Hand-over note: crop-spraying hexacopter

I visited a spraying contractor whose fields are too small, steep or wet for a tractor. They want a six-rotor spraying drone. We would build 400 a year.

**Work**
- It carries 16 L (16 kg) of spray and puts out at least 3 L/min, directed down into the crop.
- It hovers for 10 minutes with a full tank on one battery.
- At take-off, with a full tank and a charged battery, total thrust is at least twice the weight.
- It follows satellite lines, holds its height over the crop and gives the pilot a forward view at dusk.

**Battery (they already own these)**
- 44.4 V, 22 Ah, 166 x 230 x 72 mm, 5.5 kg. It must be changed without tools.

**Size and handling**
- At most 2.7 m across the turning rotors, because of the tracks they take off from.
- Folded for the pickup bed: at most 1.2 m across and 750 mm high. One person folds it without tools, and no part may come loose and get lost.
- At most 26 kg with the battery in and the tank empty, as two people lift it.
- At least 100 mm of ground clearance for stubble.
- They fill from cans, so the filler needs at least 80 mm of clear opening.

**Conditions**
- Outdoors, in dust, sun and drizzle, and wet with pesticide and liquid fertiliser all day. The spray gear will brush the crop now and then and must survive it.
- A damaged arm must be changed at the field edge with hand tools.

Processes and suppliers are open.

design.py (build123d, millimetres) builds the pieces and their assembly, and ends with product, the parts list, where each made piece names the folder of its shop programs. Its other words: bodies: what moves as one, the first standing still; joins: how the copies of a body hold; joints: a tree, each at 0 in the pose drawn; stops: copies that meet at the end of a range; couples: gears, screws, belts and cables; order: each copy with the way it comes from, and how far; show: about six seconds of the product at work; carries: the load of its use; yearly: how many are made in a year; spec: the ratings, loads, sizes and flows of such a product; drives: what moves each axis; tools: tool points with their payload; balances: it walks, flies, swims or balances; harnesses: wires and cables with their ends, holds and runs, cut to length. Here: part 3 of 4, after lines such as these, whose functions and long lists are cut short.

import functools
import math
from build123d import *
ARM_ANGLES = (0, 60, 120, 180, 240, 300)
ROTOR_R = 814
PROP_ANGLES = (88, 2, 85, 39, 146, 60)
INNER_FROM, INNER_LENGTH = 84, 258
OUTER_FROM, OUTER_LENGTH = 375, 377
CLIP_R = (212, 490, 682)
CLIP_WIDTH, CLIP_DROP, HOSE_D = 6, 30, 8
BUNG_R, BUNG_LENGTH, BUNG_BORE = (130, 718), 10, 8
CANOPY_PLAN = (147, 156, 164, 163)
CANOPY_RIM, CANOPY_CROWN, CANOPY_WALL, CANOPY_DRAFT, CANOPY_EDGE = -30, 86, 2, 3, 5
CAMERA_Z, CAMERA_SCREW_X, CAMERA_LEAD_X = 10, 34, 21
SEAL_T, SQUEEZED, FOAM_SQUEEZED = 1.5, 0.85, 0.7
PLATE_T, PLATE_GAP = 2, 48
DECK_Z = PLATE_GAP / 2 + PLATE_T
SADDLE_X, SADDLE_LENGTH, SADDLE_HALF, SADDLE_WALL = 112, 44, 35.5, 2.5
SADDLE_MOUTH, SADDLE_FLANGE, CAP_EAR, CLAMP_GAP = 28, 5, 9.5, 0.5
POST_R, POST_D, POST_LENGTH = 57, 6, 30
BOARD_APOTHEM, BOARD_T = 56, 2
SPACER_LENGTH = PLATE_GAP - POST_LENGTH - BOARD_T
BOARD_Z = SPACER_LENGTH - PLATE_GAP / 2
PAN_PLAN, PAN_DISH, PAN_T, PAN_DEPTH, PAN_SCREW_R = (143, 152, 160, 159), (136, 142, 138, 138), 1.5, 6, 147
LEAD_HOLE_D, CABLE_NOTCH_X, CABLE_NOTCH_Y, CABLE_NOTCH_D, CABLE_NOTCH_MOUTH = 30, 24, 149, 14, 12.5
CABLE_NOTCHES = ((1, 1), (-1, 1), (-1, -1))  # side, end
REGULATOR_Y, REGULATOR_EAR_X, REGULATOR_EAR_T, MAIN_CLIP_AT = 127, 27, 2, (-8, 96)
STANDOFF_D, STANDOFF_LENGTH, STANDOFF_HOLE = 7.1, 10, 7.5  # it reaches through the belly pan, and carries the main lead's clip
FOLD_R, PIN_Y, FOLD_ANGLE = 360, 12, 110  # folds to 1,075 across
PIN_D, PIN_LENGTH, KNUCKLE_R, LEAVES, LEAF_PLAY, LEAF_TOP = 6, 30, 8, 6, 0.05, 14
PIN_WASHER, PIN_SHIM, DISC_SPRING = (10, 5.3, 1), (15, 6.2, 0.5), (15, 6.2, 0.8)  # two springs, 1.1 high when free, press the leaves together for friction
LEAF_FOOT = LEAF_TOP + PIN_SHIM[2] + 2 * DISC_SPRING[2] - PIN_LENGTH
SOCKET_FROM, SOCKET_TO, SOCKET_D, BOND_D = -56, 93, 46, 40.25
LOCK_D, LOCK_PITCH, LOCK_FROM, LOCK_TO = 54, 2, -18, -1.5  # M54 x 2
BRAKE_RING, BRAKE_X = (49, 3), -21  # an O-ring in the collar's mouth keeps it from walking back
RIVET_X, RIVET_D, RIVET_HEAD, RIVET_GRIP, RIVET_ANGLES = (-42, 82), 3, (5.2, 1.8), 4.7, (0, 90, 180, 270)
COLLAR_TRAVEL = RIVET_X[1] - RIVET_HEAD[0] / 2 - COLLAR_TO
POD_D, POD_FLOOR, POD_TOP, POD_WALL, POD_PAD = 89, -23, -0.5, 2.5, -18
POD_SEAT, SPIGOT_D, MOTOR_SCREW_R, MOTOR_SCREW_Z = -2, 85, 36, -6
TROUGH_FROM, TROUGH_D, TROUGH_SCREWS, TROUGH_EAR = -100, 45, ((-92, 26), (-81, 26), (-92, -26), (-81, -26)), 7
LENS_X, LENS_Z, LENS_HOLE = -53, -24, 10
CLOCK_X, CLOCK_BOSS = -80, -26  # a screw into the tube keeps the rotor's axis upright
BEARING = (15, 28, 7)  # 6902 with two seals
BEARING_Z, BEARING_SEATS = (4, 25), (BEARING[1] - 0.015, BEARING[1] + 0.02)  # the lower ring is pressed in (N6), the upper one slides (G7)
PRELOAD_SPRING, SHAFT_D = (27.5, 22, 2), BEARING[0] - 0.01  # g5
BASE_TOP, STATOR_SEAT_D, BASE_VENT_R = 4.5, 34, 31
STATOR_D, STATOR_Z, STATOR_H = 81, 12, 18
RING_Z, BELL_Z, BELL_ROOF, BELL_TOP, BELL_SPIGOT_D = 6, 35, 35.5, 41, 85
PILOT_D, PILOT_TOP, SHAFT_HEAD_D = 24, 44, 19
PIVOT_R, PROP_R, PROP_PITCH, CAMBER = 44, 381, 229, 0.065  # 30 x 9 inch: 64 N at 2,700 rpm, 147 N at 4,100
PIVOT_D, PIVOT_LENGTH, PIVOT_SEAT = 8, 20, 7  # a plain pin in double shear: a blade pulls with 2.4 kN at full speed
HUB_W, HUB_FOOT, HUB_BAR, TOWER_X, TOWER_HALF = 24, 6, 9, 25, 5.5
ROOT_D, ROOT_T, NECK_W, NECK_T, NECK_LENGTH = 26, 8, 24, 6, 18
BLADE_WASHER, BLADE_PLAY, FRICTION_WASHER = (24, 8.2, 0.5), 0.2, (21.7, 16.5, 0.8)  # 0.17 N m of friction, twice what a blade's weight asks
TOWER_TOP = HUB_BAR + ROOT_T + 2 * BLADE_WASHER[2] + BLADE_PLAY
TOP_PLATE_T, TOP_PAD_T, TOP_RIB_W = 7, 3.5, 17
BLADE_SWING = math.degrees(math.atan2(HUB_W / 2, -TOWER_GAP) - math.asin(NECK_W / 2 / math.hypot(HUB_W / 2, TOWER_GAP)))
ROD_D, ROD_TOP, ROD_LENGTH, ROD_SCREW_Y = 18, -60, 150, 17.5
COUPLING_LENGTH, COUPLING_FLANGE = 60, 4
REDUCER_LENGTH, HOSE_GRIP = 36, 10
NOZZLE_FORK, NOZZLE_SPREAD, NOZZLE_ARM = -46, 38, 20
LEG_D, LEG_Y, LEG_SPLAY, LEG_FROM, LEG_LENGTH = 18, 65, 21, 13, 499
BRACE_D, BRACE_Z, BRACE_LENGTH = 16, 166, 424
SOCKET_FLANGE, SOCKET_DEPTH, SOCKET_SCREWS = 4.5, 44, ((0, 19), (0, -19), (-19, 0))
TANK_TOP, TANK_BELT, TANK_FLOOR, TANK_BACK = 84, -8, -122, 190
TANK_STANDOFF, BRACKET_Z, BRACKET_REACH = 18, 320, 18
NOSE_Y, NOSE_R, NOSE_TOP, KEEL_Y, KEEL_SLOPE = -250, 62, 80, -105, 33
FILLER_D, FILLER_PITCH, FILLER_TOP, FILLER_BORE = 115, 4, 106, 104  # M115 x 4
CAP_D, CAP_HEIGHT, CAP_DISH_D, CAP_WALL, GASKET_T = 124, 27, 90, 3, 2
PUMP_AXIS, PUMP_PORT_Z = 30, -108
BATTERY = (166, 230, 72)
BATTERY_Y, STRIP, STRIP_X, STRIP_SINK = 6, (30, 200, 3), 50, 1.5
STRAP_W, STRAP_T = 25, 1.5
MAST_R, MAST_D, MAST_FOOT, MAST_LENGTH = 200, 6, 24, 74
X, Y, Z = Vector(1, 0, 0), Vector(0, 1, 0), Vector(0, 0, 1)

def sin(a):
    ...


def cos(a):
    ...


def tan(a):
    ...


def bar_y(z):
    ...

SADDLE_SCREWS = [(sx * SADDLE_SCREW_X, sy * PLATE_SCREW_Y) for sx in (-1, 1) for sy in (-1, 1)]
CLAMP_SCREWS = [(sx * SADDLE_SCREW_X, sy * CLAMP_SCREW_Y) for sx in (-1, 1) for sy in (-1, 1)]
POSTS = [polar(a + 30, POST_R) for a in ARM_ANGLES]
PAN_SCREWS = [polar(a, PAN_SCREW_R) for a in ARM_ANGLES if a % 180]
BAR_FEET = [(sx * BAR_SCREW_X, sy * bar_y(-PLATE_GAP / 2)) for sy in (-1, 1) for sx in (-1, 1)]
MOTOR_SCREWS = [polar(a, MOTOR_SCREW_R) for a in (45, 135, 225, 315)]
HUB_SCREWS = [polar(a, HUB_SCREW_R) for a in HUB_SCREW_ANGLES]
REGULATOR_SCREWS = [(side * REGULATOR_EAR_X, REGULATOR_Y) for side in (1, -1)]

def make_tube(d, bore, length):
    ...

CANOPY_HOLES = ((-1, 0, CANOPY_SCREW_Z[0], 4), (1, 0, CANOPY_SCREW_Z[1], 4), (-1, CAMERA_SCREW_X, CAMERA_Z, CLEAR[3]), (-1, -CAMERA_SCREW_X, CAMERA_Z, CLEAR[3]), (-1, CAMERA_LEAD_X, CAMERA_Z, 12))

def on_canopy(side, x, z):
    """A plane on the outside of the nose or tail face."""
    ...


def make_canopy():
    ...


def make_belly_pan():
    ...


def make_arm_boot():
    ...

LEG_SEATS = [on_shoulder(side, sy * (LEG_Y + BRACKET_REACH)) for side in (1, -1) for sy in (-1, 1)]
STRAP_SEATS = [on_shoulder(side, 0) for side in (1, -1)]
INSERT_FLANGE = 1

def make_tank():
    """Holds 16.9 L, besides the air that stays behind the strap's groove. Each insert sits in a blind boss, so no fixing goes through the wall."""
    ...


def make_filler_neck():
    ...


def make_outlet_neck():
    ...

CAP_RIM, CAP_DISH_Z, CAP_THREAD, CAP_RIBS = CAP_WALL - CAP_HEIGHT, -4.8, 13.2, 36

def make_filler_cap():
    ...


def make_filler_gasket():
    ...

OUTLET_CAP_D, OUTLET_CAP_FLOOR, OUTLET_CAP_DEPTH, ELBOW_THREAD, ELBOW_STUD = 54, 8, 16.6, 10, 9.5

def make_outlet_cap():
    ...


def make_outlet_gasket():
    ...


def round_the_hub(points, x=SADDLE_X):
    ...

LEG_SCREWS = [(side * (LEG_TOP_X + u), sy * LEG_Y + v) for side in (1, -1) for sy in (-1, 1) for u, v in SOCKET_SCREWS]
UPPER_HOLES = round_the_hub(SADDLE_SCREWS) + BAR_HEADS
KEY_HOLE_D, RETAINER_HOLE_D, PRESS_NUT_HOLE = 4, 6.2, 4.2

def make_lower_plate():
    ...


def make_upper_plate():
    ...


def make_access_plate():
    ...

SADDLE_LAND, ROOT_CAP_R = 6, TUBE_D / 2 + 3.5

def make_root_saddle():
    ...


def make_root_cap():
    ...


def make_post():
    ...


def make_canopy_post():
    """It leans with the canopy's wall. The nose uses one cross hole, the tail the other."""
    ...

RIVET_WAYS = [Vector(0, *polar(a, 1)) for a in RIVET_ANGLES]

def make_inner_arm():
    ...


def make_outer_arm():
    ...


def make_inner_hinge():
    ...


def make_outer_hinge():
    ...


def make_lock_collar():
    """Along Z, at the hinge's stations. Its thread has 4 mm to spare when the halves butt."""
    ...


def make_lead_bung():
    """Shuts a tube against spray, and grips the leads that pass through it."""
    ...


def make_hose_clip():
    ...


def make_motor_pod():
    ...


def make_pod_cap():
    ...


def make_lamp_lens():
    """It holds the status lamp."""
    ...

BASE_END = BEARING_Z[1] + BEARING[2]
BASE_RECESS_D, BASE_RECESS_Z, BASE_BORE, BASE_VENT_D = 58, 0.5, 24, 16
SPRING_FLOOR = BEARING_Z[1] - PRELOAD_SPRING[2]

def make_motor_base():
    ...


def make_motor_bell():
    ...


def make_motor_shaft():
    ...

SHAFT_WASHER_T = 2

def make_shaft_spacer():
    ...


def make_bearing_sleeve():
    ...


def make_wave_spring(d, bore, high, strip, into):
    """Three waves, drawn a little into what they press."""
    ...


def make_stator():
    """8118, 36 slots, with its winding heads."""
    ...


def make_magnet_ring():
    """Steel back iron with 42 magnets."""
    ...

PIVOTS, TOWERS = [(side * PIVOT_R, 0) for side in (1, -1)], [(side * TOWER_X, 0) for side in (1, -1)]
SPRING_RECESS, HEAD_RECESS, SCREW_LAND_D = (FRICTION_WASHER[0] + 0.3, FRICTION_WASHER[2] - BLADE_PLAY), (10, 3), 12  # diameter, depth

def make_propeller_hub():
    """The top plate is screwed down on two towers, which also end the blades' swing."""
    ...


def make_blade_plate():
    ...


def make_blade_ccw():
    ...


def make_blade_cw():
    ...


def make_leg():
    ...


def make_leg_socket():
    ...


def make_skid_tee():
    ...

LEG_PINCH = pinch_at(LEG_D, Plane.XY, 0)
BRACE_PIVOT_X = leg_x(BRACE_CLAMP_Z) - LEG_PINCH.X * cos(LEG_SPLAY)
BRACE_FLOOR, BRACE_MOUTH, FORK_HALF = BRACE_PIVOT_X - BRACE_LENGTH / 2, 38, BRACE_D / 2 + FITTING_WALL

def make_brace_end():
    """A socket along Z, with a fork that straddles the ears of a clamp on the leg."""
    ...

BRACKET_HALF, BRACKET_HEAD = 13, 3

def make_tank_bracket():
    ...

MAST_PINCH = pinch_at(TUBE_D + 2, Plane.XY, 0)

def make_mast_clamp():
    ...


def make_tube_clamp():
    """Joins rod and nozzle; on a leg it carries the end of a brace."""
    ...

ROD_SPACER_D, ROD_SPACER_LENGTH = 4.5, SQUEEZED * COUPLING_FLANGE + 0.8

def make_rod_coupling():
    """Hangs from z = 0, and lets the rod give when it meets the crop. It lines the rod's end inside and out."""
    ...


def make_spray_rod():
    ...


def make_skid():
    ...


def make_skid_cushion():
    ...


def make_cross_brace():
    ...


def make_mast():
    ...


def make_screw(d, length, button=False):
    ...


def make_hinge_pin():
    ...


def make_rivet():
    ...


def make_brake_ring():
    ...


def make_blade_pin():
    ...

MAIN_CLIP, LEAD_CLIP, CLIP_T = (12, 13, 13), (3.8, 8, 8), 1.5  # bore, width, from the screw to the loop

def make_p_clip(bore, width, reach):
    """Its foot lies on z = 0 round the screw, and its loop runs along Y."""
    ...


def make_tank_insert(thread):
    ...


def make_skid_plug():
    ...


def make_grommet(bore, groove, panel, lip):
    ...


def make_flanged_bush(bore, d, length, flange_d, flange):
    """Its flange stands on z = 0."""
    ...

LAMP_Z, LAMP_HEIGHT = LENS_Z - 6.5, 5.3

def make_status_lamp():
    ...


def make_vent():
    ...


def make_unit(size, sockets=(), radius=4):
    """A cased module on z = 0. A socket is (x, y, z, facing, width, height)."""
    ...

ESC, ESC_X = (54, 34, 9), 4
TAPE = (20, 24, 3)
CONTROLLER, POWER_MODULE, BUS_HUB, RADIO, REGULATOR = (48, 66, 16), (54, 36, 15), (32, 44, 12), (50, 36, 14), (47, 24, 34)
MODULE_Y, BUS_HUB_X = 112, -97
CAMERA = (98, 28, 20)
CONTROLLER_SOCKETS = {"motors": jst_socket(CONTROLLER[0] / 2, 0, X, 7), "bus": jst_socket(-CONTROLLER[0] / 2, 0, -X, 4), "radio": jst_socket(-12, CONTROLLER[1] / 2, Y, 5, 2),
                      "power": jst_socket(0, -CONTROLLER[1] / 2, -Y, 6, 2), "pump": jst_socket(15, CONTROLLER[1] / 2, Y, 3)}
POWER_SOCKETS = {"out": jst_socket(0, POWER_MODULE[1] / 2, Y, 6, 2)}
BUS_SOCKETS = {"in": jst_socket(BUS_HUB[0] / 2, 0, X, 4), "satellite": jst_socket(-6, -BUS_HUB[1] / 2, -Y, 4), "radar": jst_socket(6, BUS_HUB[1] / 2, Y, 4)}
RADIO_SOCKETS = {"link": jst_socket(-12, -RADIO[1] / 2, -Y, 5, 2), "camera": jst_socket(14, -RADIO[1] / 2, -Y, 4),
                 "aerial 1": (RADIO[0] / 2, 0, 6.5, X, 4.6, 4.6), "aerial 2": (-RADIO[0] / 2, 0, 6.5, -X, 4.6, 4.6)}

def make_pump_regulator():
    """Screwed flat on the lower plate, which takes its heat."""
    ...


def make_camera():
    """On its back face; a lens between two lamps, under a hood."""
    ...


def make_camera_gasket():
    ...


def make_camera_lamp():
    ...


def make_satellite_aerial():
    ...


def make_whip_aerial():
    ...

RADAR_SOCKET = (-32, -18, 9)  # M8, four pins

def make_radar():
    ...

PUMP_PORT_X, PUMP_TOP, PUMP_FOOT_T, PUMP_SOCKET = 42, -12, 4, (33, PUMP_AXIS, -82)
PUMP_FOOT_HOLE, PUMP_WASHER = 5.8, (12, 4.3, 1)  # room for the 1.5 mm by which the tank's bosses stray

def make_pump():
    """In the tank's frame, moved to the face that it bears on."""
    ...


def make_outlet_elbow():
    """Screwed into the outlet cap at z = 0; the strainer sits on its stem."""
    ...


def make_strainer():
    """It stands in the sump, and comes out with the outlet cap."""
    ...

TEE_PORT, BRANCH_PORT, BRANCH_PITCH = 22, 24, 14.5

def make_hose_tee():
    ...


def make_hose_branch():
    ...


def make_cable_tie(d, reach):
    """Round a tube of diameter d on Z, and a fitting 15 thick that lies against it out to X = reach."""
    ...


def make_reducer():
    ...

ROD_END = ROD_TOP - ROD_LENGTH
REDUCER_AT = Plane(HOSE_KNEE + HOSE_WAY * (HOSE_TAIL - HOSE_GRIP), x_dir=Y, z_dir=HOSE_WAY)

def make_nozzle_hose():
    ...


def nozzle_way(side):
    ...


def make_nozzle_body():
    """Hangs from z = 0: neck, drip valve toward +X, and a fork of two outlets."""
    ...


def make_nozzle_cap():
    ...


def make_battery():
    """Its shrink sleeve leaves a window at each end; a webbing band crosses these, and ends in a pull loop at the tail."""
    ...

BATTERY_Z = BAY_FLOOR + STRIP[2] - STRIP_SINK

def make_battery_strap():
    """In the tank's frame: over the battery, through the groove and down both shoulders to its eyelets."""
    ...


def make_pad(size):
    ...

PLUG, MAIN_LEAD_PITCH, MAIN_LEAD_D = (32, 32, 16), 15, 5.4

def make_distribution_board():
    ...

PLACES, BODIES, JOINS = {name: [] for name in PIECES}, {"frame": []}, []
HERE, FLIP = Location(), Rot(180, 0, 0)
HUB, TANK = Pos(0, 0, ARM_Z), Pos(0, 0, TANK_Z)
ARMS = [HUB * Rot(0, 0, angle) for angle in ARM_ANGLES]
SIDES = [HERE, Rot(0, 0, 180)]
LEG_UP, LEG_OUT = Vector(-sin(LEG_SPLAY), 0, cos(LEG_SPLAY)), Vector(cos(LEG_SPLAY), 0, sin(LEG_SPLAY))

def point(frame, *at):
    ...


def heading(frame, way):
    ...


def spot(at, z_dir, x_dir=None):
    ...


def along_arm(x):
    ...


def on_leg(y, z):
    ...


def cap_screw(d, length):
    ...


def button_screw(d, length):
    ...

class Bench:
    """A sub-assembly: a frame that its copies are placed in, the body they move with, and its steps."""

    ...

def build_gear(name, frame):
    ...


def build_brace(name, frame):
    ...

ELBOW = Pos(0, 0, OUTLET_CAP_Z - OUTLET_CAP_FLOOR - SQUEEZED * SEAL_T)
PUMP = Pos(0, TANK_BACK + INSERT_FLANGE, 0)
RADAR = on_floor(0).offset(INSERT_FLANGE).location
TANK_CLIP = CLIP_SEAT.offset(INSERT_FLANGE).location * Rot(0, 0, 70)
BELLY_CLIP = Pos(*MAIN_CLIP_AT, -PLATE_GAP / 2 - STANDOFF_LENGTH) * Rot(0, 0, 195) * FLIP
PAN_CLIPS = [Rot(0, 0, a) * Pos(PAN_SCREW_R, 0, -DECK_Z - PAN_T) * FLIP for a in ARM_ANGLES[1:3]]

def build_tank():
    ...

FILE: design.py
def build_hub_floor():
    bench, under = Bench("hub floor", HUB), -DECK_Z
    lower = bench.fit("Lower plate", Pos(0, 0, under))
    bench.fit("Press nut", *[Pos(x, y, -PLATE_GAP / 2) for x, y in PAN_SCREWS], join=("press", lower))
    bench.fit("Press nut", *[Pos(x, y, under) * FLIP for x, y in REGULATOR_SCREWS], join=("press", lower))
    bench.fit("Standoff", Pos(*MAIN_CLIP_AT, -PLATE_GAP / 2) * FLIP, way=-Z, join=("press", lower))
    bench.fit("Grommet", Pos(0, 0, under), join=("snap", lower))
    bench.fit("Root saddle", *[Rot(0, 0, a) * Pos(SADDLE_X, 0) for a in ARM_ANGLES])
    bench.fit(button_screw(3, 8), *[Pos(x, y, under) * FLIP for x, y in round_the_hub(SADDLE_SCREWS)])
    bench.fit("Board spacer", *[Pos(x, y, -PLATE_GAP / 2) for x, y in POSTS])
    bench.fit("Distribution board", Pos(0, 0, BOARD_Z), travel=60)
    bench.fit(cap_screw(3, 25), *[Pos(x, y, under) * FLIP for x, y in POSTS])
    bench.fit("Post", *[Pos(x, y, BOARD_Z + BOARD_T) for x, y in POSTS])
    bench.fit("Canopy post", *[Rot(0, 0, a) * Pos(0, bar_y(0)) * Rot(CANOPY_DRAFT, 0, 0) for a in (180, 0)])
    bench.fit("Belly pan", Pos(0, 0, under), way=-Z)
    bench.fit("Pan screw", *[Pos(x, y, under - PAN_T) * FLIP for x, y in BAR_FEET])
    bench.fit("Lead clip", *PAN_CLIPS)
    bench.fit("Cover screw", *[clip * Pos(0, 0, CLIP_T) for clip in PAN_CLIPS])
    bench.fit("Rim screw", *[Pos(x, y, under - PAN_T) * FLIP for x, y in PAN_SCREWS if y < 0])
    bench.fit("Main clip", BELLY_CLIP)
    bench.fit("Clip screw", BELLY_CLIP * Pos(0, 0, CLIP_T))
    for side, end in CABLE_NOTCHES:  # captive behind the keyhole's narrow mouth
        bench.fit("Notch grommet", Pos(side * CABLE_NOTCH_X, end * CABLE_NOTCH_Y, under - PAN_T), way=Y * end)
    bench.fit("Pump regulator", Pos(0, REGULATOR_Y, -PLATE_GAP / 2), travel=60)
    bench.fit(button_screw(3, 8), *[Pos(x, y, REGULATOR_EAR_T - PLATE_GAP / 2) for x, y in REGULATOR_SCREWS])
    return bench


def tape_down(bench, unit, onto, x, y, z, pads=((0, 0),)):
    tapes = [bench.fit("Foam tape", Pos(x + u, y + v, z), join=("glue", onto)) for u, v in pads]
    bench.fit(unit, Pos(x, y, z + TAPE[2]), travel=60, join=("glue", *tapes))


def fit_bearing(bench, n, z):
    rings = [bench.place(f"Bearing {ring} ring", Pos(0, 0, z), f"{body} {n}") for ring, body in (("outer", "arm"), ("inner", "rotor"))]
    bench.steps.append({"put": rings, "from": [0, 0, -1], "travel": 35})
    return rings[0]


def build_pod(n, frame):
    arm, rotor = f"arm {n}", f"rotor {n}"
    motor = Bench(f"motor {n}", frame, arm)
    base = motor.fit("Motor base", HERE)
    motor.fit("Lead bush", Pos(0, BASE_VENT_R, BASE_TOP), join=("glue", base))
    motor.fit("Stator", HERE, join=("glue", base))
    JOINS.append([fit_bearing(motor, n, BEARING_Z[0]), base, "press"])
    motor.fit("Preload spring", Pos(0, 0, SPRING_FLOOR))
    bell = Bench(f"bell {n}", frame * Rot(0, 0, PROP_ANGLES[n - 1] - ARM_ANGLES[n - 1]), rotor)
    top = bell.fit("Motor bell", HERE)
    bell.fit("Motor shaft", HERE, travel=50, join=("press", top))
    bell.fit("Magnet ring", HERE, way=-Z, join=("glue", top))
    bell.fit("Shaft spacer", Pos(0, 0, BASE_END), way=-Z)
    fit_bearing(bell, n, BEARING_Z[1])
    bell.fit("Bearing sleeve", Pos(0, 0, BEARING_Z[0] + BEARING[2]), way=-Z)
    motor.take(bell, Z, 40)
    motor.fit("Shaft washer", Pos(0, 0, BEARING_Z[0]) * FLIP, body=rotor)
    motor.fit(button_screw(5, 10), Pos(0, 0, BEARING_Z[0] - SHAFT_WASHER_T) * FLIP, body=rotor)

    bench = Bench(f"pod {n}", frame, arm)
    pod = bench.fit("Motor pod", HERE)
    lens = bench.fit("Lamp lens", Pos(LENS_X, 0, LENS_Z), way=-Z, join=("glue", pod))
    bench.fit("Status lamp", Pos(LENS_X, 0, LAMP_Z), join=("glue", lens))
    bench.fit("Motor controller", Pos(ESC_X, 0, POD_PAD), join=("glue", pod))
    bench.take(motor, Z, 20)
    bench.fit(cap_screw(4, 10), *[Pos(x, y, MOTOR_SCREW_Z) * FLIP for x, y in MOTOR_SCREWS])
    lance = Bench(f"rod {n}", frame, arm)
    rod = lance.fit("Spray rod", Pos(0, 0, ROD_TOP))
    lance.fit("Rod coupling", Pos(0, 0, POD_FLOOR), join=("overmould", rod))
    bench.take(lance, -Z, 20)
    bench.fit("Rod spacer", *[Pos(0, side * ROD_SCREW_Y, POD_FLOOR - SQUEEZED * COUPLING_FLANGE) * FLIP for side in (1, -1)], travel=70)
    bench.fit(cap_screw(3, 8), *[Pos(0, side * ROD_SCREW_Y, POD_FLOOR - ROD_SPACER_LENGTH) * FLIP for side in (1, -1)], travel=10)
    at = Pos(0, 0, ROD_END) * Rot(0, 0, 180)
    clamp = bench.fit("Tube clamp", at, way=-Z, join=("clamp", rod))
    nozzle = [bench.place("Nozzle body", Pos(0, 0, ROD_END)),
              *[bench.place("Nozzle cap", spot(Z * (ROD_END + NOZZLE_FORK) + nozzle_way(side) * NOZZLE_ARM, nozzle_way(side), X)) for side in (1, -1)]]
    bench.steps.append({"put": nozzle, "from": [0, 0, -1], "travel": 20})
    JOINS.append([clamp, nozzle[0], "clamp"])
    bench.pinch(at, LEG_PINCH)
    return bench


def set_rivets(bench, x):
    return [bench.fit("Rivet", spot(X * (FOLD_R + x) + way * (SOCKET_D / 2), way), travel=10) for way in RIVET_WAYS]


def build_arm(n, frame):
    arm, fold, bench = f"arm {n}", Pos(FOLD_R, 0), Bench(f"whole arm {n}", frame)
    tube = bench.fit("Inner arm", Pos(INNER_FROM, 0))
    bench.fit("Lead bung", along_arm(BUNG_R[0]), way=-Z, travel=60, join=("press", tube))
    bench.fit("Inner hinge", fold, way=X, travel=60, join=("glue", tube))
    set_rivets(bench, RIVET_X[0])
    bench.fit("Brake ring", along_arm(FOLD_R + BRAKE_X), travel=40)
    outer_hinge = bench.fit("Outer hinge", fold, way=X, body=arm)
    pin = fold * Pos(0, PIN_Y, LEAF_TOP + PIN_SHIM[2])
    bench.fit("Pin shim", pin * Pos(0, 0, -PIN_SHIM[2]))
    for k in (0, 1):
        bench.fit("Disc spring", pin * Pos(0, 0, k * DISC_SPRING[2]))
    bench.fit("Hinge pin", pin * Pos(0, 0, 2 * DISC_SPRING[2]), travel=50)
    bench.fit("Pin washer", fold * Pos(0, PIN_Y, LEAF_FOOT) * FLIP)
    bench.fit("Nut M5, thread lock", fold * Pos(0, PIN_Y, LEAF_FOOT - PIN_WASHER[2]) * FLIP)
    bench.fit("Lock collar", along_arm(FOLD_R), travel=130, body=f"collar {n}")

    bench.body = arm
    outer = bench.fit("Outer arm", Pos(OUTER_FROM, 0), way=X, travel=90, join=("glue", outer_hinge))
    stops = set_rivets(bench, RIVET_X[1])
    bench.fit("Lead bung", along_arm(BUNG_R[1]), travel=50, join=("press", outer))
    for r in CLIP_R[1:]:
        bench.fit("Hose clip", along_arm(r), travel=280, join=("press", outer))
    bench.take(build_pod(n, frame * Pos(ROTOR_R, 0)), X, 50)
    bench.fit(button_screw(4, 8), Pos(ROTOR_R + CLOCK_X, 0, CLOCK_BOSS) * FLIP, travel=9)
    bench.fit("Pod cap", Pos(ROTOR_R, 0))
    bench.fit(cap_screw(3, 12), *[Pos(ROTOR_R + x, y, CLAMP_GAP + TROUGH_EAR) for x, y in TROUGH_SCREWS])
    hose = bench.fit("Nozzle hose", Pos(ROTOR_R, 0), join=("press", f"Nozzle body-{n}"), in_place="threaded")  # a collet and an O-ring at each end
    bench.fit("Reducer", Pos(ROTOR_R, 0) * REDUCER_AT.location, travel=HOSE_GRIP + 2, join=("press", hose))

    bench.body = "frame"
    bench.fit("Hose clip", along_arm(CLIP_R[0]), way=-Z, travel=140, join=("press", tube))
    if n in AERIAL_ARMS + (SATELLITE_ARM,):
        at = along_arm(MAST_R)
        clamp = bench.fit("Mast clamp", at, way=-Z, travel=130, join=("clamp", tube))
        bench.pinch(at, MAST_PINCH)
        mast = bench.fit("Mast" if n == SATELLITE_ARM else "Whip aerial", Pos(MAST_R, 0, MAST_FOOT), join=("glue", clamp))
        if n == SATELLITE_ARM:
            bench.fit("Satellite aerial", Pos(MAST_R, 0, MAST_FOOT + MAST_LENGTH), join=("glue", mast))
    bench.fit("Arm boot", along_arm(CANOPY_PLAN[2 if ARM_ANGLES[n - 1] % 180 else 0] - 7.4), way=-Z, travel=100, join=("press", tube))
    return bench, stops[0]


def build_propeller(n, frame):
    bench, blades = Bench(f"propeller {n}", frame, f"rotor {n}"), []
    hub = bench.fit("Propeller hub", HERE)
    for letter, angle in zip("ab", (0, 180)):
        pivot, body = Rot(0, 0, angle) * Pos(PIVOT_R, 0, HUB_BAR), f"blade {n}{letter}"
        bench.fit("Blade pin", pivot * Pos(0, 0, -PIVOT_SEAT), join=("press", hub))
        bench.fit("Blade washer", pivot)
        blade = bench.fit("Blade CCW" if n % 2 else "Blade CW", pivot * Pos(0, 0, BLADE_WASHER[2] + ROOT_T / 2), body=body)
        washer = bench.fit("Blade shim", pivot * Pos(0, 0, BLADE_WASHER[2] + ROOT_T), body=body)
        spring = bench.fit("Wave washer", pivot * Pos(0, 0, 2 * BLADE_WASHER[2] + ROOT_T + FRICTION_WASHER[2]) * FLIP, way=-Z)
        blades.append((body, blade, [spring, washer], point(frame * pivot, 0, 0, 0)))
    bench.fit("Blade plate", Pos(0, 0, TOWER_TOP))
    bench.fit(cap_screw(5, 16), *[Pos(x, y, TOWER_TOP + TOP_PLATE_T - HEAD_RECESS[1]) for x, y in TOWERS])
    return bench, blades


NOSE_FACE = on_canopy(-1, 0, CAMERA_Z).location
CAMERA_AT = NOSE_FACE * Pos(0, 0, FOAM_SQUEEZED * GASKET_T)


def build_canopy():
    bench = Bench("canopy", HUB)
    bench.fit("Canopy", HERE)
    bench.fit("Camera gasket", NOSE_FACE)
    camera = [bench.place("Camera", CAMERA_AT), *[bench.place("Camera lamp", CAMERA_AT * Pos(side * CAMERA_SCREW_X, 0, CAMERA[2])) for side in (1, -1)]]
    bench.steps.append({"put": camera, "from": [0, -1, 0], "travel": 20})
    bench.fit("Cover screw", *[NOSE_FACE * Pos(side * CAMERA_SCREW_X, 0, -CANOPY_WALL) * FLIP for side in (1, -1)], travel=12)
    return bench


NUMBERS, AERIAL_ARMS, SATELLITE_ARM = (1, 2, 3, 4, 5, 6), (2, 3), 5
HOSE_TEE = Pos(-70, LEG_Y + BRACE_D / 2 + 7.5, BRACE_Z)
BRANCH_Z = 250
BRANCHES = [side * spot(on_leg(end * LEG_Y, BRANCH_Z), LEG_UP, Y * -end) for side, end in zip(SIDES, (1, -1))]
BRANCH_OFF = Pos(LEG_D / 2 + BRANCH_PITCH + 7.5, 0) * Rot(0, 0, 90)
PLUGS = TANK * spot((-50, TANK_BACK - 62 * tan(20), 62), (0, cos(20), sin(20)), -X)

craft = Bench("aircraft")
(left, left_legs), (right, right_legs) = build_gear("left gear", SIDES[0]), build_gear("right gear", SIDES[1])
REAR_LEGS = (left_legs[1], right_legs[0])
craft.take(left, Z, 20)
craft.take(build_tank(), -X, 450)
craft.take(right, X, 120)
for brace_name, brace_y in (("front brace", -LEG_Y), ("rear brace", LEG_Y)):
    craft.take(build_brace(brace_name, Pos(0, brace_y, BRACE_Z)), -Z, 40)
    for pivot_x in (BRACE_PIVOT_X, -BRACE_PIVOT_X):
        for piece_name, way in ((cap_screw(3, 25), Y * (brace_y / LEG_Y)), ("Nut M3", Y * (-brace_y / LEG_Y))):
            craft.fit(piece_name, spot(Vector(pivot_x, brace_y, BRACE_Z) + way * (FORK_HALF - 0.1), way))
for leg_seat in LEG_SEATS:
    craft.fit(cap_screw(6, 30), TANK * leg_seat.offset(TANK_STANDOFF + BRACKET_HEAD).location)
hose_tee = craft.fit("Hose tee", HOSE_TEE, way=Y, travel=10)
craft.fit("Brace tie", spot((HOSE_TEE.position.X + 11, LEG_Y, BRACE_Z), X, Y), join=("tie", "Cross brace-2", hose_tee), in_place="tied")
for branch_place, rear_leg in zip(BRANCHES, REAR_LEGS):
    hose_branch = craft.fit("Hose branch", branch_place * BRANCH_OFF, way=-Y, travel=10)
    craft.fit("Leg tie", branch_place, join=("tie", rear_leg, hose_branch), in_place="tied")
craft.take(build_hub_floor(), Z, 30)

craft.frame = HUB
for screw_x, screw_y in LEG_SCREWS:
    beside_leg = abs(abs(screw_y) - LEG_Y)
    craft.fit(cap_screw(3, 12), Pos(screw_x, screw_y, beside_leg * tan(0.6) - DECK_Z - SOCKET_FLANGE) * FLIP, path=[[0, 0, -16], [2 * screw_x, 0, 0] if beside_leg else [0, 3 * screw_y, -20]])
craft.fit("Lock nut M3", *[Pos(x, y, -PLATE_GAP / 2) for x, y in LEG_SCREWS])
COLLAR_STOPS = []
for number, arm_frame in zip(NUMBERS, ARMS):  # each arm is laid into its open saddle
    whole_arm, collar_stop = build_arm(number, arm_frame)
    craft.take(whole_arm, Z, 70)
    COLLAR_STOPS.append(collar_stop)
    craft.frame = arm_frame * Pos(SADDLE_X, 0)
    craft.fit("Root cap", HERE)
    craft.fit(cap_screw(3, 5), Pos(0, 0, ROOT_CAP_R))  # it clocks and retains the tube
    craft.fit(cap_screw(3, 16), *[Pos(x, y, CLAMP_GAP + CAP_EAR) for x, y in CLAMP_SCREWS])
craft.frame = HUB

upper_plate = craft.fit("Upper plate", Pos(0, 0, PLATE_GAP / 2))
craft.fit(button_screw(3, 8), *[Pos(x, y, DECK_Z) for x, y in UPPER_HOLES])
tape_down(craft, "Power module", upper_plate, 0, -MODULE_Y, DECK_Z)
access_plate = craft.fit("Access plate", Pos(0, 0, PLATE_GAP / 2))
craft.fit(button_screw(3, 8), *[Pos(x, y, DECK_Z) for x, y in POSTS])
tape_down(craft, "Flight controller", access_plate, 0, 0, DECK_Z, ((0, -18), (0, 18)))
tape_down(craft, "Bus hub", upper_plate, BUS_HUB_X, 0, DECK_Z)
tape_down(craft, "Radio", upper_plate, 0, MODULE_Y, DECK_Z)
craft.take(build_canopy(), Z, 90)
for face_side, _, screw_z, _ in CANOPY_HOLES[:2]:
    craft.fit("Sealing washer", on_canopy(face_side, 0, screw_z).location)
    craft.fit("Cover screw", on_canopy(face_side, 0, screw_z).offset(SQUEEZED * SEAL_T).location)

craft.frame = TANK
craft.fit("Battery", Pos(0, BATTERY_Y, BATTERY_Z), path=[[0, 0, 32], [0, 330, 0]])
craft.fit("Battery strap", HERE, join=("tie", "Battery-1"), in_place="tied")  # it opens at a buckle with hook and loop
for strap_seat in STRAP_SEATS:
    craft.fit(button_screw(4, 12), strap_seat.offset(INSERT_FLANGE + STRAP_T).location)
craft.frame = PLUGS
plug_pair = [craft.place(piece, Pos(0, end * PLUG[1] / 2, 0)) for piece, end in (("Main socket", 1), ("Battery plug", -1))]
craft.steps.append({"put": plug_pair, "from": heading(PLUGS, Z), "travel": 20})  # each half hangs on its own lead, and they are mated last before a flight
lid = Bench("filler cap", TANK * Pos(0, NOSE_Y, FILLER_TOP + FOAM_SQUEEZED * GASKET_T))
filler_cap = lid.fit("Filler cap", HERE)
lid.fit("Filler gasket", FLIP, join=("snap", filler_cap))
lid.fit("Vent", Pos(0, 0, CAP_DISH_Z), join=("snap", filler_cap))
craft.take(lid, Z, 40)
BLADES = []
for number, arm_frame, arm_angle, prop_angle in zip(NUMBERS, ARMS, ARM_ANGLES, PROP_ANGLES):
    craft.frame = arm_frame * Pos(ROTOR_R, 0, BELL_TOP) * Rot(0, 0, prop_angle - arm_angle)
    propeller, its_blades = build_propeller(number, craft.frame)
    craft.take(propeller, Z, 20)
    craft.fit(cap_screw(3, 12), *[Pos(x, y, HUB_FOOT) for x, y in HUB_SCREWS], body=f"rotor {number}")
    BLADES.append(its_blades)


# Axes

def stowed(n):
    """The collar is run back, and both blades lie side by side along their arm."""
    turn = (ARM_ANGLES[n - 1] + 90 - PROP_ANGLES[n - 1] + 180) % 360 - 180
    return {f"lock {n}.turn": LOCK_TURN, f"rotor {n}": turn, f"blade {n}a": 90, f"blade {n}b": -90}


LOCK_TURN = 360 * COLLAR_TRAVEL / LOCK_PITCH
FOLDED = {joint: value for n in NUMBERS for joint, value in stowed(n).items()}
JOINTS, STOPS, COUPLES, DRIVES = [], [], [], []
for n, arm_frame in zip(NUMBERS, ARMS):
    neighbour, halves = n % 6 + 1, [f"Inner hinge-{n}", f"Outer hinge-{n}"]
    JOINTS += [
        {"name": f"fold {n}", "type": "hinge", "on": "frame", "moves": f"arm {n}", "at": point(arm_frame, FOLD_R, PIN_Y, 0), "axis": [0, 0, 1], "range": [0, FOLD_ANGLE],
         "after": {**FOLDED, f"fold {neighbour}": 80}, "holds_by": [f"Lock collar-{n}", f"Outer hinge-{n}"]},  # folded, the disc springs' friction holds it against 4 N at the pod
        {"name": f"lock {n}", "type": "turn-slide", "on": f"arm {n}", "moves": f"collar {n}", "at": point(arm_frame, FOLD_R + LOCK_TO, 0, 0), "axis": heading(arm_frame, X), "range": [0, COLLAR_TRAVEL],
         "holds_by": [f"Brake ring-{n}", f"Lock collar-{n}"]},
        {"name": f"rotor {n}", "type": "hinge", "on": f"arm {n}", "moves": f"rotor {n}", "at": point(arm_frame, ROTOR_R, 0, STATOR_Z), "axis": [0, 0, 1]}]
    # The collar rides on the outer half and screws onto the inner one. It is off its thread after nine turns, and slides the rest of the way.
    COUPLES.append({"follows": f"lock {n}.slide", "drive": f"lock {n}.turn", "ratio": LOCK_PITCH / 360, "between": [f"Lock collar-{n}", halves[0]]})
    STOPS += [{"joint": f"lock {n}.slide", "at": 0, "between": [f"Lock collar-{n}", halves[1]]},
              {"joint": f"lock {n}.slide", "at": COLLAR_TRAVEL, "between": [f"Lock collar-{n}", COLLAR_STOPS[n - 1]]}, *[{"joint": f"fold {n}", "at": end, "between": halves} for end in (0, FOLD_ANGLE)]]
    DRIVES.append({"joint": f"rotor {n}", "by": [f"Stator-{n}", f"Magnet ring-{n}"], "rated": 2.6, "peak": 6, "speed": 4440 * 6})  # 0.095 N m/A at 27 and 63 A; speed unloaded
    for blade_name, blade_copy, friction_pair, blade_at in BLADES[n - 1]:
        JOINTS.append({"name": blade_name, "type": "hinge", "on": f"rotor {n}", "moves": blade_name, "at": blade_at, "axis": [0, 0, 1], "range": [-BLADE_SWING, BLADE_SWING], "holds_by": friction_pair})
        STOPS += [{"joint": blade_name, "at": end, "between": [blade_copy, f"Propeller hub-{n}"]} for end in (-BLADE_SWING, BLADE_SWING)]

SHOW = [{"move": FOLDED, "seconds": 1},
        {"move": {f"fold {n}": FOLD_ANGLE for n in NUMBERS}, "seconds": 1.2},
        {"move": {f"fold {n}": 0 for n in NUMBERS}, "seconds": 1.2},
        {"move": dict.fromkeys(FOLDED, 0), "seconds": 1},
        {"move": {f"rotor {n}": 1440 if n % 2 else -1440 for n in NUMBERS}, "seconds": 3, "steady": True}]


# Wiring and hoses. The 44.4 V battery feeds the distribution board through the anti-spark plug, which is also the isolator.
# The board feeds six speed controllers and, through 5 A fuses, the 5 V power module and the 12 V pump regulator.
# Each rotor draws 17 A in hover with a full tank, 8 A with an empty one, 21 A at its rated torque and 60 A for seconds; the 5 V rail carries 2.3 A, the pump 3.8 A.
# Plug and board bear 150 A without end. The flight controller reads the battery's state from its voltage.
# A controller stops its motor when its throttle pulses stop; the flight controller stops them on the radio's kill switch.

def end_on(copy, by, frame, at, out, row=None, **words):
    return {"on": copy, "by": by, "at": point(frame, at), "out": heading(frame, out), **({"row": heading(frame, row)} if row else {}), **words}


def on_board(reference, **words):
    return {"board": "Distribution board-1", "ref": reference, **words}


UNIT_Z = DECK_Z + TAPE[2]
UNITS = {"Flight controller-1": (HUB * Pos(0, 0, UNIT_Z), CONTROLLER_SOCKETS), "Power module-1": (HUB * Pos(0, -MODULE_Y, UNIT_Z), POWER_SOCKETS),
         "Bus hub-1": (HUB * Pos(BUS_HUB_X, 0, UNIT_Z), BUS_SOCKETS), "Radio-1": (HUB * Pos(0, MODULE_Y, UNIT_Z), RADIO_SOCKETS)}
REGULATOR_AT = HUB * Pos(0, REGULATOR_Y, -PLATE_GAP / 2)


def in_socket(unit, name, by, **words):
    frame, sockets = UNITS[unit]
    return end_on(unit, by, frame, sockets[name][:3], sockets[name][3], Z.cross(sockets[name][3]), **words)


def hold(frame, at, along, **how):
    return {**how, "at": point(frame, at), "along": heading(frame, along)}


def through(frame, *places):
    return [point(frame, at) for at in places]


def lead(name, after, start, finish, way, holds=None, cores=(), cable=None, **run):
    """A harness from end a to end b. A core is (net, size and colour, amps), on the same pin at both ends."""
    harness = {"name": name, "after": after, "ends": {"a": start, "b": finish}, "holds": holds or {}, "runs": [{"via": ["a", *way, "b"], **run}]}
    if cable:
        listed = {"cores": [[net, str(pin), str(pin), colour, amps] for pin, (net, colour, amps) in enumerate(cores, 1)]} if cores else {}
        return {**harness, "cables": [{**cable, "from": "a", "to": "b", **listed}]}
    return {**harness, "wires": [[net, f"a.{pin}", f"b.{pin}", wire, amps] for pin, (net, wire, amps) in enumerate(cores, 1)]}


def signals(*cores):
    return [(net, f"AWG26 silicone {colour}", amps) for net, colour, amps in cores]


def pair(plus, size, amps):
    return [("GND", f"{size} silicone black", amps), (plus, f"{size} silicone red", amps)]


HOSE, BUS_CABLE, COAX = {"kind": "clear PU hose 8x6", "d": HOSE_D}, {"kind": "4x0.14 twisted-pair cable", "d": 3.4}, {"kind": "RG178 coax", "d": 1.8}
BUS_CORES = (("+5V", "red", 0.5), ("CAN_H", "white", 0.05), ("CAN_L", "yellow", 0.05), ("GND", "black", 0.5))
ROTOR_AMPS, PHASE_AMPS, ESC_Z = 17, 27, POD_PAD + ESC[2] / 2
RADAR_CABLE = {"kind": "4x0.14 twisted-pair PUR cable", "d": 4}


def arm_harness(n, frame):
    """The controller's own leads, through both tubes and the open hinge to the board. Two bungs grip them, with the fold's slack in between."""
    fitted = {"after": f"@whole arm {n}", "keyed": "each faces its own tube"}
    return {"name": f"Arm {n}", "after": f"@whole arm {n}",  # drawn through each tube as the arm is built
            "ends": {"power": on_board(f"J1{n}", **fitted), "throttle": on_board(f"J2{n}", **fitted),
                     "esc": end_on(f"Motor controller-{n}", "lead", frame, (ROTOR_R + ESC_X - ESC[0] / 2, 0, ESC_Z + 2), -X, Y)},
            "holds": {name: hold(frame, (r, 0, 0), X, by=f"Lead bung-{2 * n - back}") for name, r, back in zip(("root", "tip"), BUNG_R, (1, 0))},
            "runs": [["power", 63, "root"], {"via": ["throttle", 78, "root"], "cover": "twisted"},
                     {"via": ["root", 616, *through(frame, (230, 9, 0), (FOLD_R, -6, 0), (490, 9, 0), (610, -9, 0)), "tip", 77, "esc"], "cover": "braid"}],
            "wires": [["GND", "power.1", "esc.1", "AWG12 silicone black", ROTOR_AMPS], ["VBAT", "power.2", "esc.2", "AWG12 silicone red", ROTOR_AMPS],
                      [f"M{n}", "throttle.1", "esc.3", "AWG24 silicone white", 0.01], ["GND", "throttle.2", "esc.4", "AWG24 silicone black", 0.01]]}


def phase_harness(n, frame):
    """Long enough to be soldered with the motor lifted off; the slack is laid across the controller."""
    way = [105, *through(frame, (5, 28, -6), (17, 12, -4.6), (18, -12, -4.6), (10, -29, -9), (-4, -32, -13))]
    return lead(f"Phases {n}", f"Motor controller-{n}", end_on(f"Stator-{n}", "lead", frame, (0, BASE_VENT_R, STATOR_Z - 3), -Z, X, pitch=3.8),
                end_on(f"Motor controller-{n}", "solder", frame, (-11, -ESC[1] / 2, ESC_Z), -Y, X, pitch=4.5), way,
                cores=[(f"{phase}{n}", f"AWG14 silicone {colour}", PHASE_AMPS) for phase, colour in zip("UVW", ("blue", "yellow", "orange"))], dressed=True)


def lamp_harness(n, frame):
    return lead(f"Lamp lead {n}", f"Motor controller-{n}", end_on(f"Status lamp-{n}", "lead", frame, (LENS_X, 0, LAMP_Z + LAMP_HEIGHT), Z, Y, pitch=2),
                end_on(f"Motor controller-{n}", "JST SH 2", frame, (ESC_X - ESC[0] / 2, -13, ESC_Z), -X, Y), [44, *through(frame, (-51, -5, -15), (-42, -10, -11))],
                cores=pair(f"LAMP{n}", "AWG28", 0.02))


def arm_hose(n, frame):
    """From a branch on the rear leg, up beside the tank, and out under the arm."""
    side, fore = math.copysign(1, cos(ARM_ANGLES[n - 1])), round(sin(ARM_ANGLES[n - 1]))
    branch = 0 if side > 0 else 1
    rise = {0: ((160, 30, 380), (150, 12, 450), (175, 0, 495)), 1: ((156, 46, 385), (110, 62, 442), (88, 120, 485)), -1: ((160, 5, 375), (108, -62, 446), (88, -120, 485))}[fore]
    clips = {f"clip{k}": hold(frame, (r, 0, -CLIP_DROP), X, by=f"Hose clip-{3 * n - back}") for k, (r, back) in enumerate(zip(CLIP_R, (0, 2, 1)), 1)}
    way = [(285, 330, 375)[fore], *[[side * x, y, z] for x, y, z in rise], "clip1", 281, point(frame, FOLD_R, 0, -42), "clip2", 192.5, "clip3", 55]
    return lead(f"Arm hose {n}", "Radio-1", end_on(f"Hose branch-{branch + 1}", "fitting", BRANCHES[branch] * BRANCH_OFF, (0, fore * BRANCH_PITCH, BRANCH_PORT), Z),
                end_on(f"Reducer-{n}", "fitting", frame * Pos(ROTOR_R, 0) * REDUCER_AT.location, Z * REDUCER_LENGTH, Z), way, clips, cable=HOSE)


def pump_port(side):
    return end_on("Pump-1", "fitting", TANK * PUMP, (side * PUMP_PORT_X, PUMP_AXIS, PUMP_PORT_Z), X * side)


def tee_port(way):
    return end_on("Hose tee-1", "fitting", HOSE_TEE, way * TEE_PORT, way)


def down_rear_leg(side):
    """The holds and the way of a lead from the clip under the hub down the outside of a rear leg."""
    k, heights = int(side < 0), (430, 370, 280)

    def beside(z, gap):
        at = on_leg(LEG_Y, z) + LEG_OUT * (LEG_D / 2 + gap)
        return [side * at.X, at.Y, at.Z]

    holds = {f"tie{j}": hold(HERE, beside(z, 2.6), (side * LEG_UP.X, 0, LEG_UP.Z), tie=REAR_LEGS[k]) for j, z in enumerate(heights, 1)}
    way = ["belly", 130, [side * 104, 112, 490], [side * 132, 82, 468], "tie1", 67, "tie2", 103, beside(BRACKET_Z, 7.5), "tie3"]
    return {**holds, "belly": in_clip(HUB * PAN_CLIPS[k], LEAD_CLIP, f"Lead clip-{k + 2}")}, way


def in_clip(frame, size, copy, **words):
    bore, _, reach = size
    return hold(frame, (reach, 0, bore / 2 + CLIP_T), Y, by=copy, **words)


def pump_lead():
    holds, way = down_rear_leg(1)
    return lead("Pump lead", "@hub floor", end_on("Pump regulator-1", "lead", REGULATOR_AT, (19, REGULATOR[1] / 2, 17), Y, X), end_on("Pump-1", "Superseal 2", TANK * PUMP, PUMP_SOCKET, X, Y, fitted_in_place=True),
                [100, *through(HUB, (24, 150, -26), (38, 152, -42)), *way, 170, [205, 92, 252], [170, 126, 252], "tank", 102], {**holds, "tank": in_clip(TANK * TANK_CLIP, LEAD_CLIP, "Lead clip-1")},
                pair("PUMP_12V", "AWG20", 3.8), cover="sleeve")


def radar_lead():
    holds, way = down_rear_leg(-1)
    holds |= {"deck": hold(HUB, (BUS_HUB_X + 6, 54, DECK_Z + 2.3), Y, by="tape", on="Upper plate-1"), "brace": hold(HERE, (-150, LEG_Y, BRACE_Z - BRACE_D / 2 - 2.3), X, tie="Cross brace-2")}
    return lead("Radar lead", "Radio-1", in_socket("Bus hub-1", "radar", "JST GH 4", keyed="all bus ports are alike"), end_on("Radar-1", "M8 4", TANK * RADAR, RADAR_SOCKET, -X),
                [31, "deck", 270, *through(HUB, (-70, 96, 42), (-34, 126, 46), (-21, 147, 25), (-22, 148, -26), (-36, 153, -48)), *way, 200, [-226, 82, 215], [-205, 84, 165], "brace", 150, [-105, 92, 152], [-88, 142, 154]],
                holds, BUS_CORES, RADAR_CABLE)


def aerial_lead(k, side, frame):
    way = [260, *through(frame, (180, side * 14, 30), (178, side * 28, -10)), *through(HUB, *[(side * x, y, z) for x, y, z in ((48, 160, -40), (25, 151, -34), (24, 149, 5), (34, 143, 28), (54, 126, 35))])]
    return lead(f"Aerial lead {k}", "Radio-1", end_on(f"Whip aerial-{k}", "lead", frame, (MAST_R - 3.75, 0, MAST_FOOT + 19), -X),
                in_socket("Radio-1", f"aerial {k}", "SMA", keyed="either socket serves"), way, cable=COAX)


HARNESSES = [
    *[phase_harness(n, frame * Pos(ROTOR_R, 0)) for n, frame in zip(NUMBERS, ARMS)],
    *[lamp_harness(n, frame * Pos(ROTOR_R, 0)) for n, frame in zip(NUMBERS, ARMS)],
    *[arm_harness(n, frame) for n, frame in zip(NUMBERS, ARMS)],
    lead("Main lead", "Distribution board-1", on_board("J1", out=[0, 0, -1], by="solder"), end_on("Main socket-1", "solder", PLUGS, (0, PLUG[1], PLUG[2] / 2), Y, -X, pitch=MAIN_LEAD_PITCH, after="Main socket-1"),
         [145, [0, 8, 478], "belly", 145, [-48, 146, 464], [-50, 160, 420]], {"belly": in_clip(HUB * BELLY_CLIP, MAIN_CLIP, "Main clip-1", after="Main clip-1")}, pair("VBAT", "AWG6", 6 * ROTOR_AMPS)[::-1]),
    lead("Battery lead", "Main socket-1", end_on("Battery-1", "lead", TANK, (36, BATTERY_Y + BATTERY[1] / 2 - 1, BATTERY_Z + 52), Y, X, pitch=8),
         end_on("Battery plug-1", "solder", PLUGS, (0, -PLUG[1], PLUG[2] / 2), -Y, -X, pitch=MAIN_LEAD_PITCH), [230, [36, 166, 385], [28, 186, 330], [-12, 196, 302]], cores=pair("VBAT", "AWG6", 6 * ROTOR_AMPS)[::-1]),
    lead("Throttle lead", "Power module-1", on_board("J2"), in_socket("Flight controller-1", "motors", "JST GH 7", after="Flight controller-1"), [60, *through(HUB, (44, 0, 20), (44, 0, 33))],
         cores=signals(*[(net, "black" if net == "GND" else "white", 0.01) for net in ("M3", "M2", "M1", "GND", "M6", "M5", "M4")])),
    lead("Module supply", "Power module-1", on_board("J3", keyed="both outlets are alike"), end_on("Power module-1", "lead", UNITS["Power module-1"][0], (-19, POWER_MODULE[1] / 2, 7), Y, X),
         [80, *through(HUB, (-14, -38, 20), (-19, -52, 26), (-19, -70, 37))], cores=pair("AUX1", "AWG20", 0.5)),
    lead("Regulator supply", "Pump regulator-1", on_board("J4", keyed="both outlets are alike"), end_on("Pump regulator-1", "lead", REGULATOR_AT, (-2, -REGULATOR[1] / 2, 21), -Y, X),
         [102, *through(HUB, (10, 40, 18), (9, 60, 8))], cores=pair("AUX2", "AWG20", 1.2)),
    lead("Pump signal", "Power module-1", end_on("Pump regulator-1", "lead", REGULATOR_AT, (7, -REGULATOR[1] / 2, 29), -Y, X), in_socket("Flight controller-1", "pump", "JST GH 3", after="Flight controller-1"),
         [94, *through(HUB, (8, 90, 12), (17, 62, 20), (16, 52, 33))], cores=signals(("PUMP", "white", 0.01), ("EMPTY", "yellow", 0.01), ("GND", "black", 0.01))),
    lead("Controller supply", "Radio-1", in_socket("Power module-1", "out", "JST PH 6"), in_socket("Flight controller-1", "power", "JST PH 6"), [62, point(HUB, 0, -64, 46)],
         cores=signals(*[("+5V", "red", 1.2)] * 2, ("VOLTS", "yellow", 0.01), *[("GND", "black", 0.8)] * 3)),
    lead("Bus lead", "Radio-1", in_socket("Flight controller-1", "bus", "JST GH 4"), in_socket("Bus hub-1", "in", "JST GH 4", keyed="all bus ports are alike"), [58, point(HUB, -52, 0, 46)],
         cores=signals(*BUS_CORES), cover="twisted"),
    lead("Radio lead", "Radio-1", in_socket("Flight controller-1", "radio", "JST PH 5"), in_socket("Radio-1", "link", "JST PH 5", keyed="the lead is alike at both ends"), [62, point(HUB, -12, 64, 46)],
         cores=signals(("+5V", "red", 1.2), ("SBUS", "white", 0.01), ("TX>RX", "yellow", 0.01), ("RX>TX", "green", 0.01), ("GND", "black", 1.2))),
    lead("Camera lead", "Radio-1", in_socket("Radio-1", "camera", "JST GH 4"), end_on("Camera-1", "JST GH 4", HUB * CAMERA_AT, X * CAMERA_LEAD_X, -Z, X),
         [105, point(HUB, 30, 66, 35), "deck", 225, *through(HUB, (84, -50, 34), (44, -80, 42), (46, -120, 34), (26, -143, 30))],
         {"deck": hold(HUB, (66, 10, DECK_Z + 1.6), Y, by="tape", on="Access plate-1")}, signals(("+5V", "red", 0.8), ("VIDEO", "yellow", 0.01), ("LAMPS", "white", 0.01), ("GND", "black", 0.8)), cover="twisted"),
    lead("Satellite lead", "Radio-1", end_on("Satellite aerial-1", "lead", ARMS[SATELLITE_ARM - 1], (MAST_R - 10, 0, MAST_FOOT + MAST_LENGTH - 2), -Z),
         in_socket("Bus hub-1", "satellite", "JST GH 4", keyed="all bus ports are alike"),
         [35, "mast", 332, *through(ARMS[SATELLITE_ARM - 1], (184, 16, 26), (180, 30, -10)), *through(HUB, (-50, -163, -44), (-31, -154, -42), (-26, -150.3, -28), (-27, -150, 24), (-42, -122, 42)), "deck", 35],
         {"mast": hold(ARMS[SATELLITE_ARM - 1], (MAST_R - MAST_D / 2 - 1.9, 0, 62), Z, tie="Mast-1"), "deck": hold(HUB, (-103, -58, DECK_Z + 2), Y, by="tape", on="Upper plate-1")}, BUS_CORES, BUS_CABLE),
    radar_lead(),
    *[aerial_lead(k, side, ARMS[n - 1]) for k, side, n in zip((1, 2), (1, -1), AERIAL_ARMS)],
    pump_lead(),
    lead("Suction hose", "Radio-1", end_on("Outlet elbow-1", "fitting", TANK * ELBOW, (0, 24, -13), Y), pump_port(1), [315, [18, 72, 137], [85, 112, 148], [115, 180, 178]], cable=HOSE),
    lead("Pressure hose", "Radio-1", pump_port(-1), tee_port(Y), [235, [-110, 215, 190], [-125, 175, 176], [-80, 138, 167]], cable=HOSE),
    *[lead(f"Branch hose {k + 1}", "Radio-1", tee_port(X * side), end_on(f"Hose branch-{k + 1}", "fitting", BRANCHES[k] * BRANCH_OFF, Z * -BRANCH_PORT, -Z),
           [(320, 175)[k], [side * 135, 80, 174], [side * 180, 58, 184], [side * 212, 38, 196]], cable=HOSE) for k, side in enumerate((1, -1))],
    *[arm_hose(n, frame) for n, frame in zip(NUMBERS, ARMS)],
]


def copies(piece, part):
    return [where * part for where in PLACES[piece]]


if __name__ == "__main__":
    assembly = Compound(children=[
        *copies("Canopy", make_canopy()),  # Canopy
        *copies("Belly pan", make_belly_pan()),  # Belly pan
        *copies("Canopy post", make_canopy_post()),  # Canopy post
        *copies("Lower plate", make_lower_plate()),  # Lower plate
        *copies("Upper plate", make_upper_plate()),  # Upper plate
        *copies("Access plate", make_access_plate()),  # Access plate
        *copies("Root saddle", make_root_saddle()),  # Root saddle
        *copies("Root cap", make_root_cap()),  # Root cap
        *copies("Post", make_post()),  # Post
        *copies("Distribution board", make_distribution_board()),  # Distribution board
        *copies("Arm boot", make_arm_boot()),  # Arm boot
        *copies("Inner arm", make_inner_arm()),  # Inner arm
        *copies("Inner hinge", make_inner_hinge()),  # Inner hinge
        *copies("Outer hinge", make_outer_hinge()),  # Outer hinge
        *copies("Lock collar", make_lock_collar()),  # Lock collar
        *copies("Hose clip", make_hose_clip()),  # Hose clip
        *copies("Lead bung", make_lead_bung()),  # Lead bung
        *copies("Motor pod", make_motor_pod()),  # Motor pod
        *copies("Pod cap", make_pod_cap()),  # Pod cap
        *copies("Lamp lens", make_lamp_lens()),  # Lamp lens
        *copies("Motor base", make_motor_base()),  # Motor base
        *copies("Motor bell", make_motor_bell()),  # Motor bell
        *copies("Motor shaft", make_motor_shaft()),  # Motor shaft
        *copies("Shaft spacer", make_shaft_spacer()),  # Shaft spacer
        *copies("Bearing sleeve", make_bearing_sleeve()),  # Bearing sleeve
        *copies("Propeller hub", make_propeller_hub()),  # Propeller hub
        *copies("Blade plate", make_blade_plate()),  # Blade plate
        *copies("Blade CCW", make_blade_ccw()),  # Blade CCW
        *copies("Blade CW", make_blade_cw()),  # Blade CW
        *copies("Rod coupling", make_rod_coupling()),  # Rod coupling
        *copies("Spray rod", make_spray_rod()),  # Spray rod
        *copies("Tube clamp", make_tube_clamp()),  # Tube clamp
        *copies("Leg socket", make_leg_socket()),  # Leg socket
        *copies("Tank bracket", make_tank_bracket()),  # Tank bracket
        *copies("Brace end", make_brace_end()),  # Brace end
        *copies("Skid tee", make_skid_tee()),  # Skid tee
        *copies("Skid", make_skid()),  # Skid
        *copies("Skid cushion", make_skid_cushion()),  # Skid cushion
        *copies("Cross brace", make_cross_brace()),  # Cross brace
        *copies("Tank", make_tank()),  # Tank
        *copies("Filler neck", make_filler_neck()),  # Filler neck
        *copies("Outlet neck", make_outlet_neck()),  # Outlet neck
        *copies("Filler cap", make_filler_cap()),  # Filler cap
        *copies("Outlet cap", make_outlet_cap()),  # Outlet cap
        *copies("Filler gasket", make_filler_gasket()),  # Filler gasket
        *copies("Camera gasket", make_camera_gasket()),  # Camera gasket
        *copies("Outlet gasket", make_outlet_gasket()),  # Outlet gasket
        *copies("Mast clamp", make_mast_clamp()),  # Mast clamp
        *copies("Mast", make_mast()),  # Mast
        *copies("Outer arm", make_outer_arm()),  # Outer arm
        *copies("Leg", make_leg()),  # Leg
        *copies("Stator", make_stator()),  # Stator
        *copies("Magnet ring", make_magnet_ring()),  # Magnet ring
        *copies("Bearing outer ring", make_tube(BEARING[1], 19.6, BEARING[2])),  # Bearing outer ring
        *copies("Bearing inner ring", make_tube(19.2, BEARING[0], BEARING[2])),  # Bearing inner ring
        *copies("Shaft washer", make_tube(SHAFT_HEAD_D, 5.3, SHAFT_WASHER_T)),  # Shaft washer
        *copies("Motor controller", make_unit(ESC, radius=2)),  # Motor controller
        *copies("Preload spring", make_wave_spring(*PRELOAD_SPRING, 0.4, 0.2)),  # Preload spring
        *copies("Hinge pin", make_hinge_pin()),  # Hinge pin
        *copies("Disc spring", make_tube(*DISC_SPRING)),  # Disc spring
        *copies("Pin shim", make_tube(*PIN_SHIM)),  # Pin shim
        *copies("Pin washer", make_tube(*PIN_WASHER)),  # Pin washer
        *copies("Brake ring", make_brake_ring()),  # Brake ring
        *copies("Rivet", make_rivet()),  # Rivet
        *copies("Blade pin", make_blade_pin()),  # Blade pin
        *copies("Blade washer", make_tube(*BLADE_WASHER)),  # Blade washer
        *copies("Blade shim", make_tube(*BLADE_WASHER)),  # Blade shim
        *copies("Wave washer", make_wave_spring(*FRICTION_WASHER, 0.25, 0.1)),  # Wave washer
        *copies("Rod spacer", make_flanged_bush(3.2, ROD_SPACER_D, SQUEEZED * COUPLING_FLANGE, 9, 0.8)),  # Rod spacer
        *copies("Lead bush", make_flanged_bush(14.4, BASE_VENT_D - 0.1, 5, 18, 0.8)),  # Lead bush
        *copies("Status lamp", make_status_lamp()),  # Status lamp
        *copies("Press nut", make_flanged_bush(3, PRESS_NUT_HOLE, 0.9, 6.3, 1.5)),  # Press nut
        *copies("Standoff", make_tube(STANDOFF_D, 4, STANDOFF_LENGTH)),  # Standoff
        *copies("Main clip", make_p_clip(*MAIN_CLIP)),  # Main clip
        *copies("Lead clip", make_p_clip(*LEAD_CLIP)),  # Lead clip
        *copies("Notch grommet", make_grommet(9, CABLE_NOTCH_D, PLATE_T + PAN_T, 1.2)),  # Notch grommet
        *copies("Board spacer", make_tube(POST_D, 3.2, SPACER_LENGTH)),  # Board spacer
        *copies("Grommet", make_grommet(24, LEAD_HOLE_D, PLATE_T, 2)),  # Grommet
        *copies("Sealing washer", make_tube(10, 3, SEAL_T)),  # Sealing washer
        *copies("Elbow seal", make_tube(15, ELBOW_THREAD, SEAL_T)),  # Elbow seal
        *copies("Skid plug", make_skid_plug()),  # Skid plug
        *copies("Tank insert M4", make_tank_insert(4)),  # Tank insert M4

        *copies("Tank insert M6", make_tank_insert(6)),  # Tank insert M6
        *copies("Vent", make_vent()),  # Vent
        *copies("Outlet elbow", make_outlet_elbow()),  # Outlet elbow
        *copies("Strainer", make_strainer()),  # Strainer
        *copies("Pump", make_pump()),  # Pump
        *copies("Pump washer", make_tube(*PUMP_WASHER)),  # Pump washer
        *copies("Hose tee", make_hose_tee()),  # Hose tee
        *copies("Hose branch", make_hose_branch()),  # Hose branch
        *copies("Brace tie", make_cable_tie(BRACE_D, BRACE_D / 2 + 15)),  # Brace tie
        *copies("Leg tie", make_cable_tie(LEG_D, LEG_D / 2 + 2 * BRANCH_PITCH + 15)),  # Leg tie
        *copies("Reducer", make_reducer()),  # Reducer
        *copies("Nozzle hose", make_nozzle_hose()),  # Nozzle hose
        *copies("Nozzle body", make_nozzle_body()),  # Nozzle body
        *copies("Nozzle cap", make_nozzle_cap()),  # Nozzle cap
        *copies("Battery", make_battery()),  # Battery
        *copies("Battery strip", make_pad(STRIP)),  # Battery strip
        *copies("Battery strap", make_battery_strap()),  # Battery strap
        *copies("Battery plug", make_unit(PLUG, radius=2)),  # Battery plug
        *copies("Main socket", make_unit(PLUG, radius=2)),  # Main socket
        *copies("Foam tape", make_pad(TAPE)),  # Foam tape
        *copies("Flight controller", make_unit(CONTROLLER, CONTROLLER_SOCKETS.values())),  # Flight controller
        *copies("Power module", make_unit(POWER_MODULE, POWER_SOCKETS.values())),  # Power module
        *copies("Bus hub", make_unit(BUS_HUB, BUS_SOCKETS.values())),  # Bus hub
        *copies("Radio", make_unit(RADIO, RADIO_SOCKETS.values())),  # Radio
        *copies("Pump regulator", make_pump_regulator()),  # Pump regulator
        *copies("Camera", make_camera()),  # Camera
        *copies("Camera lamp", make_camera_lamp()),  # Camera lamp
        *copies("Satellite aerial", make_satellite_aerial()),  # Satellite aerial
        *copies("Whip aerial", make_whip_aerial()),  # Whip aerial
        *copies("Radar", make_radar()),  # Radar
        *copies("Cap screw M3x5, thread lock", make_screw(3, 5)),  # Cap screw M3x5, thread lock
        *copies("Cap screw M3x8, thread lock", make_screw(3, 8)),  # Cap screw M3x8, thread lock
        *copies("Cap screw M3x12, thread lock", make_screw(3, 12)),  # Cap screw M3x12, thread lock
        *copies("Cap screw M3x16, thread lock", make_screw(3, 16)),  # Cap screw M3x16, thread lock
        *copies("Cap screw M3x25, thread lock", make_screw(3, 25)),  # Cap screw M3x25, thread lock
        *copies("Cap screw M3x30, thread lock", make_screw(3, 30)),  # Cap screw M3x30, thread lock
        *copies("Cap screw M4x10, thread lock", make_screw(4, 10)),  # Cap screw M4x10, thread lock
        *copies("Cap screw M5x16, thread lock", make_screw(5, 16)),  # Cap screw M5x16, thread lock
        *copies("Cap screw M6x30, thread lock", make_screw(6, 30)),  # Cap screw M6x30, thread lock
        *copies("Button screw M3x8, thread lock", make_screw(3, 8, button=True)),  # Button screw M3x8, thread lock
        *copies("Button screw M4x8, thread lock", make_screw(4, 8, button=True)),  # Button screw M4x8, thread lock
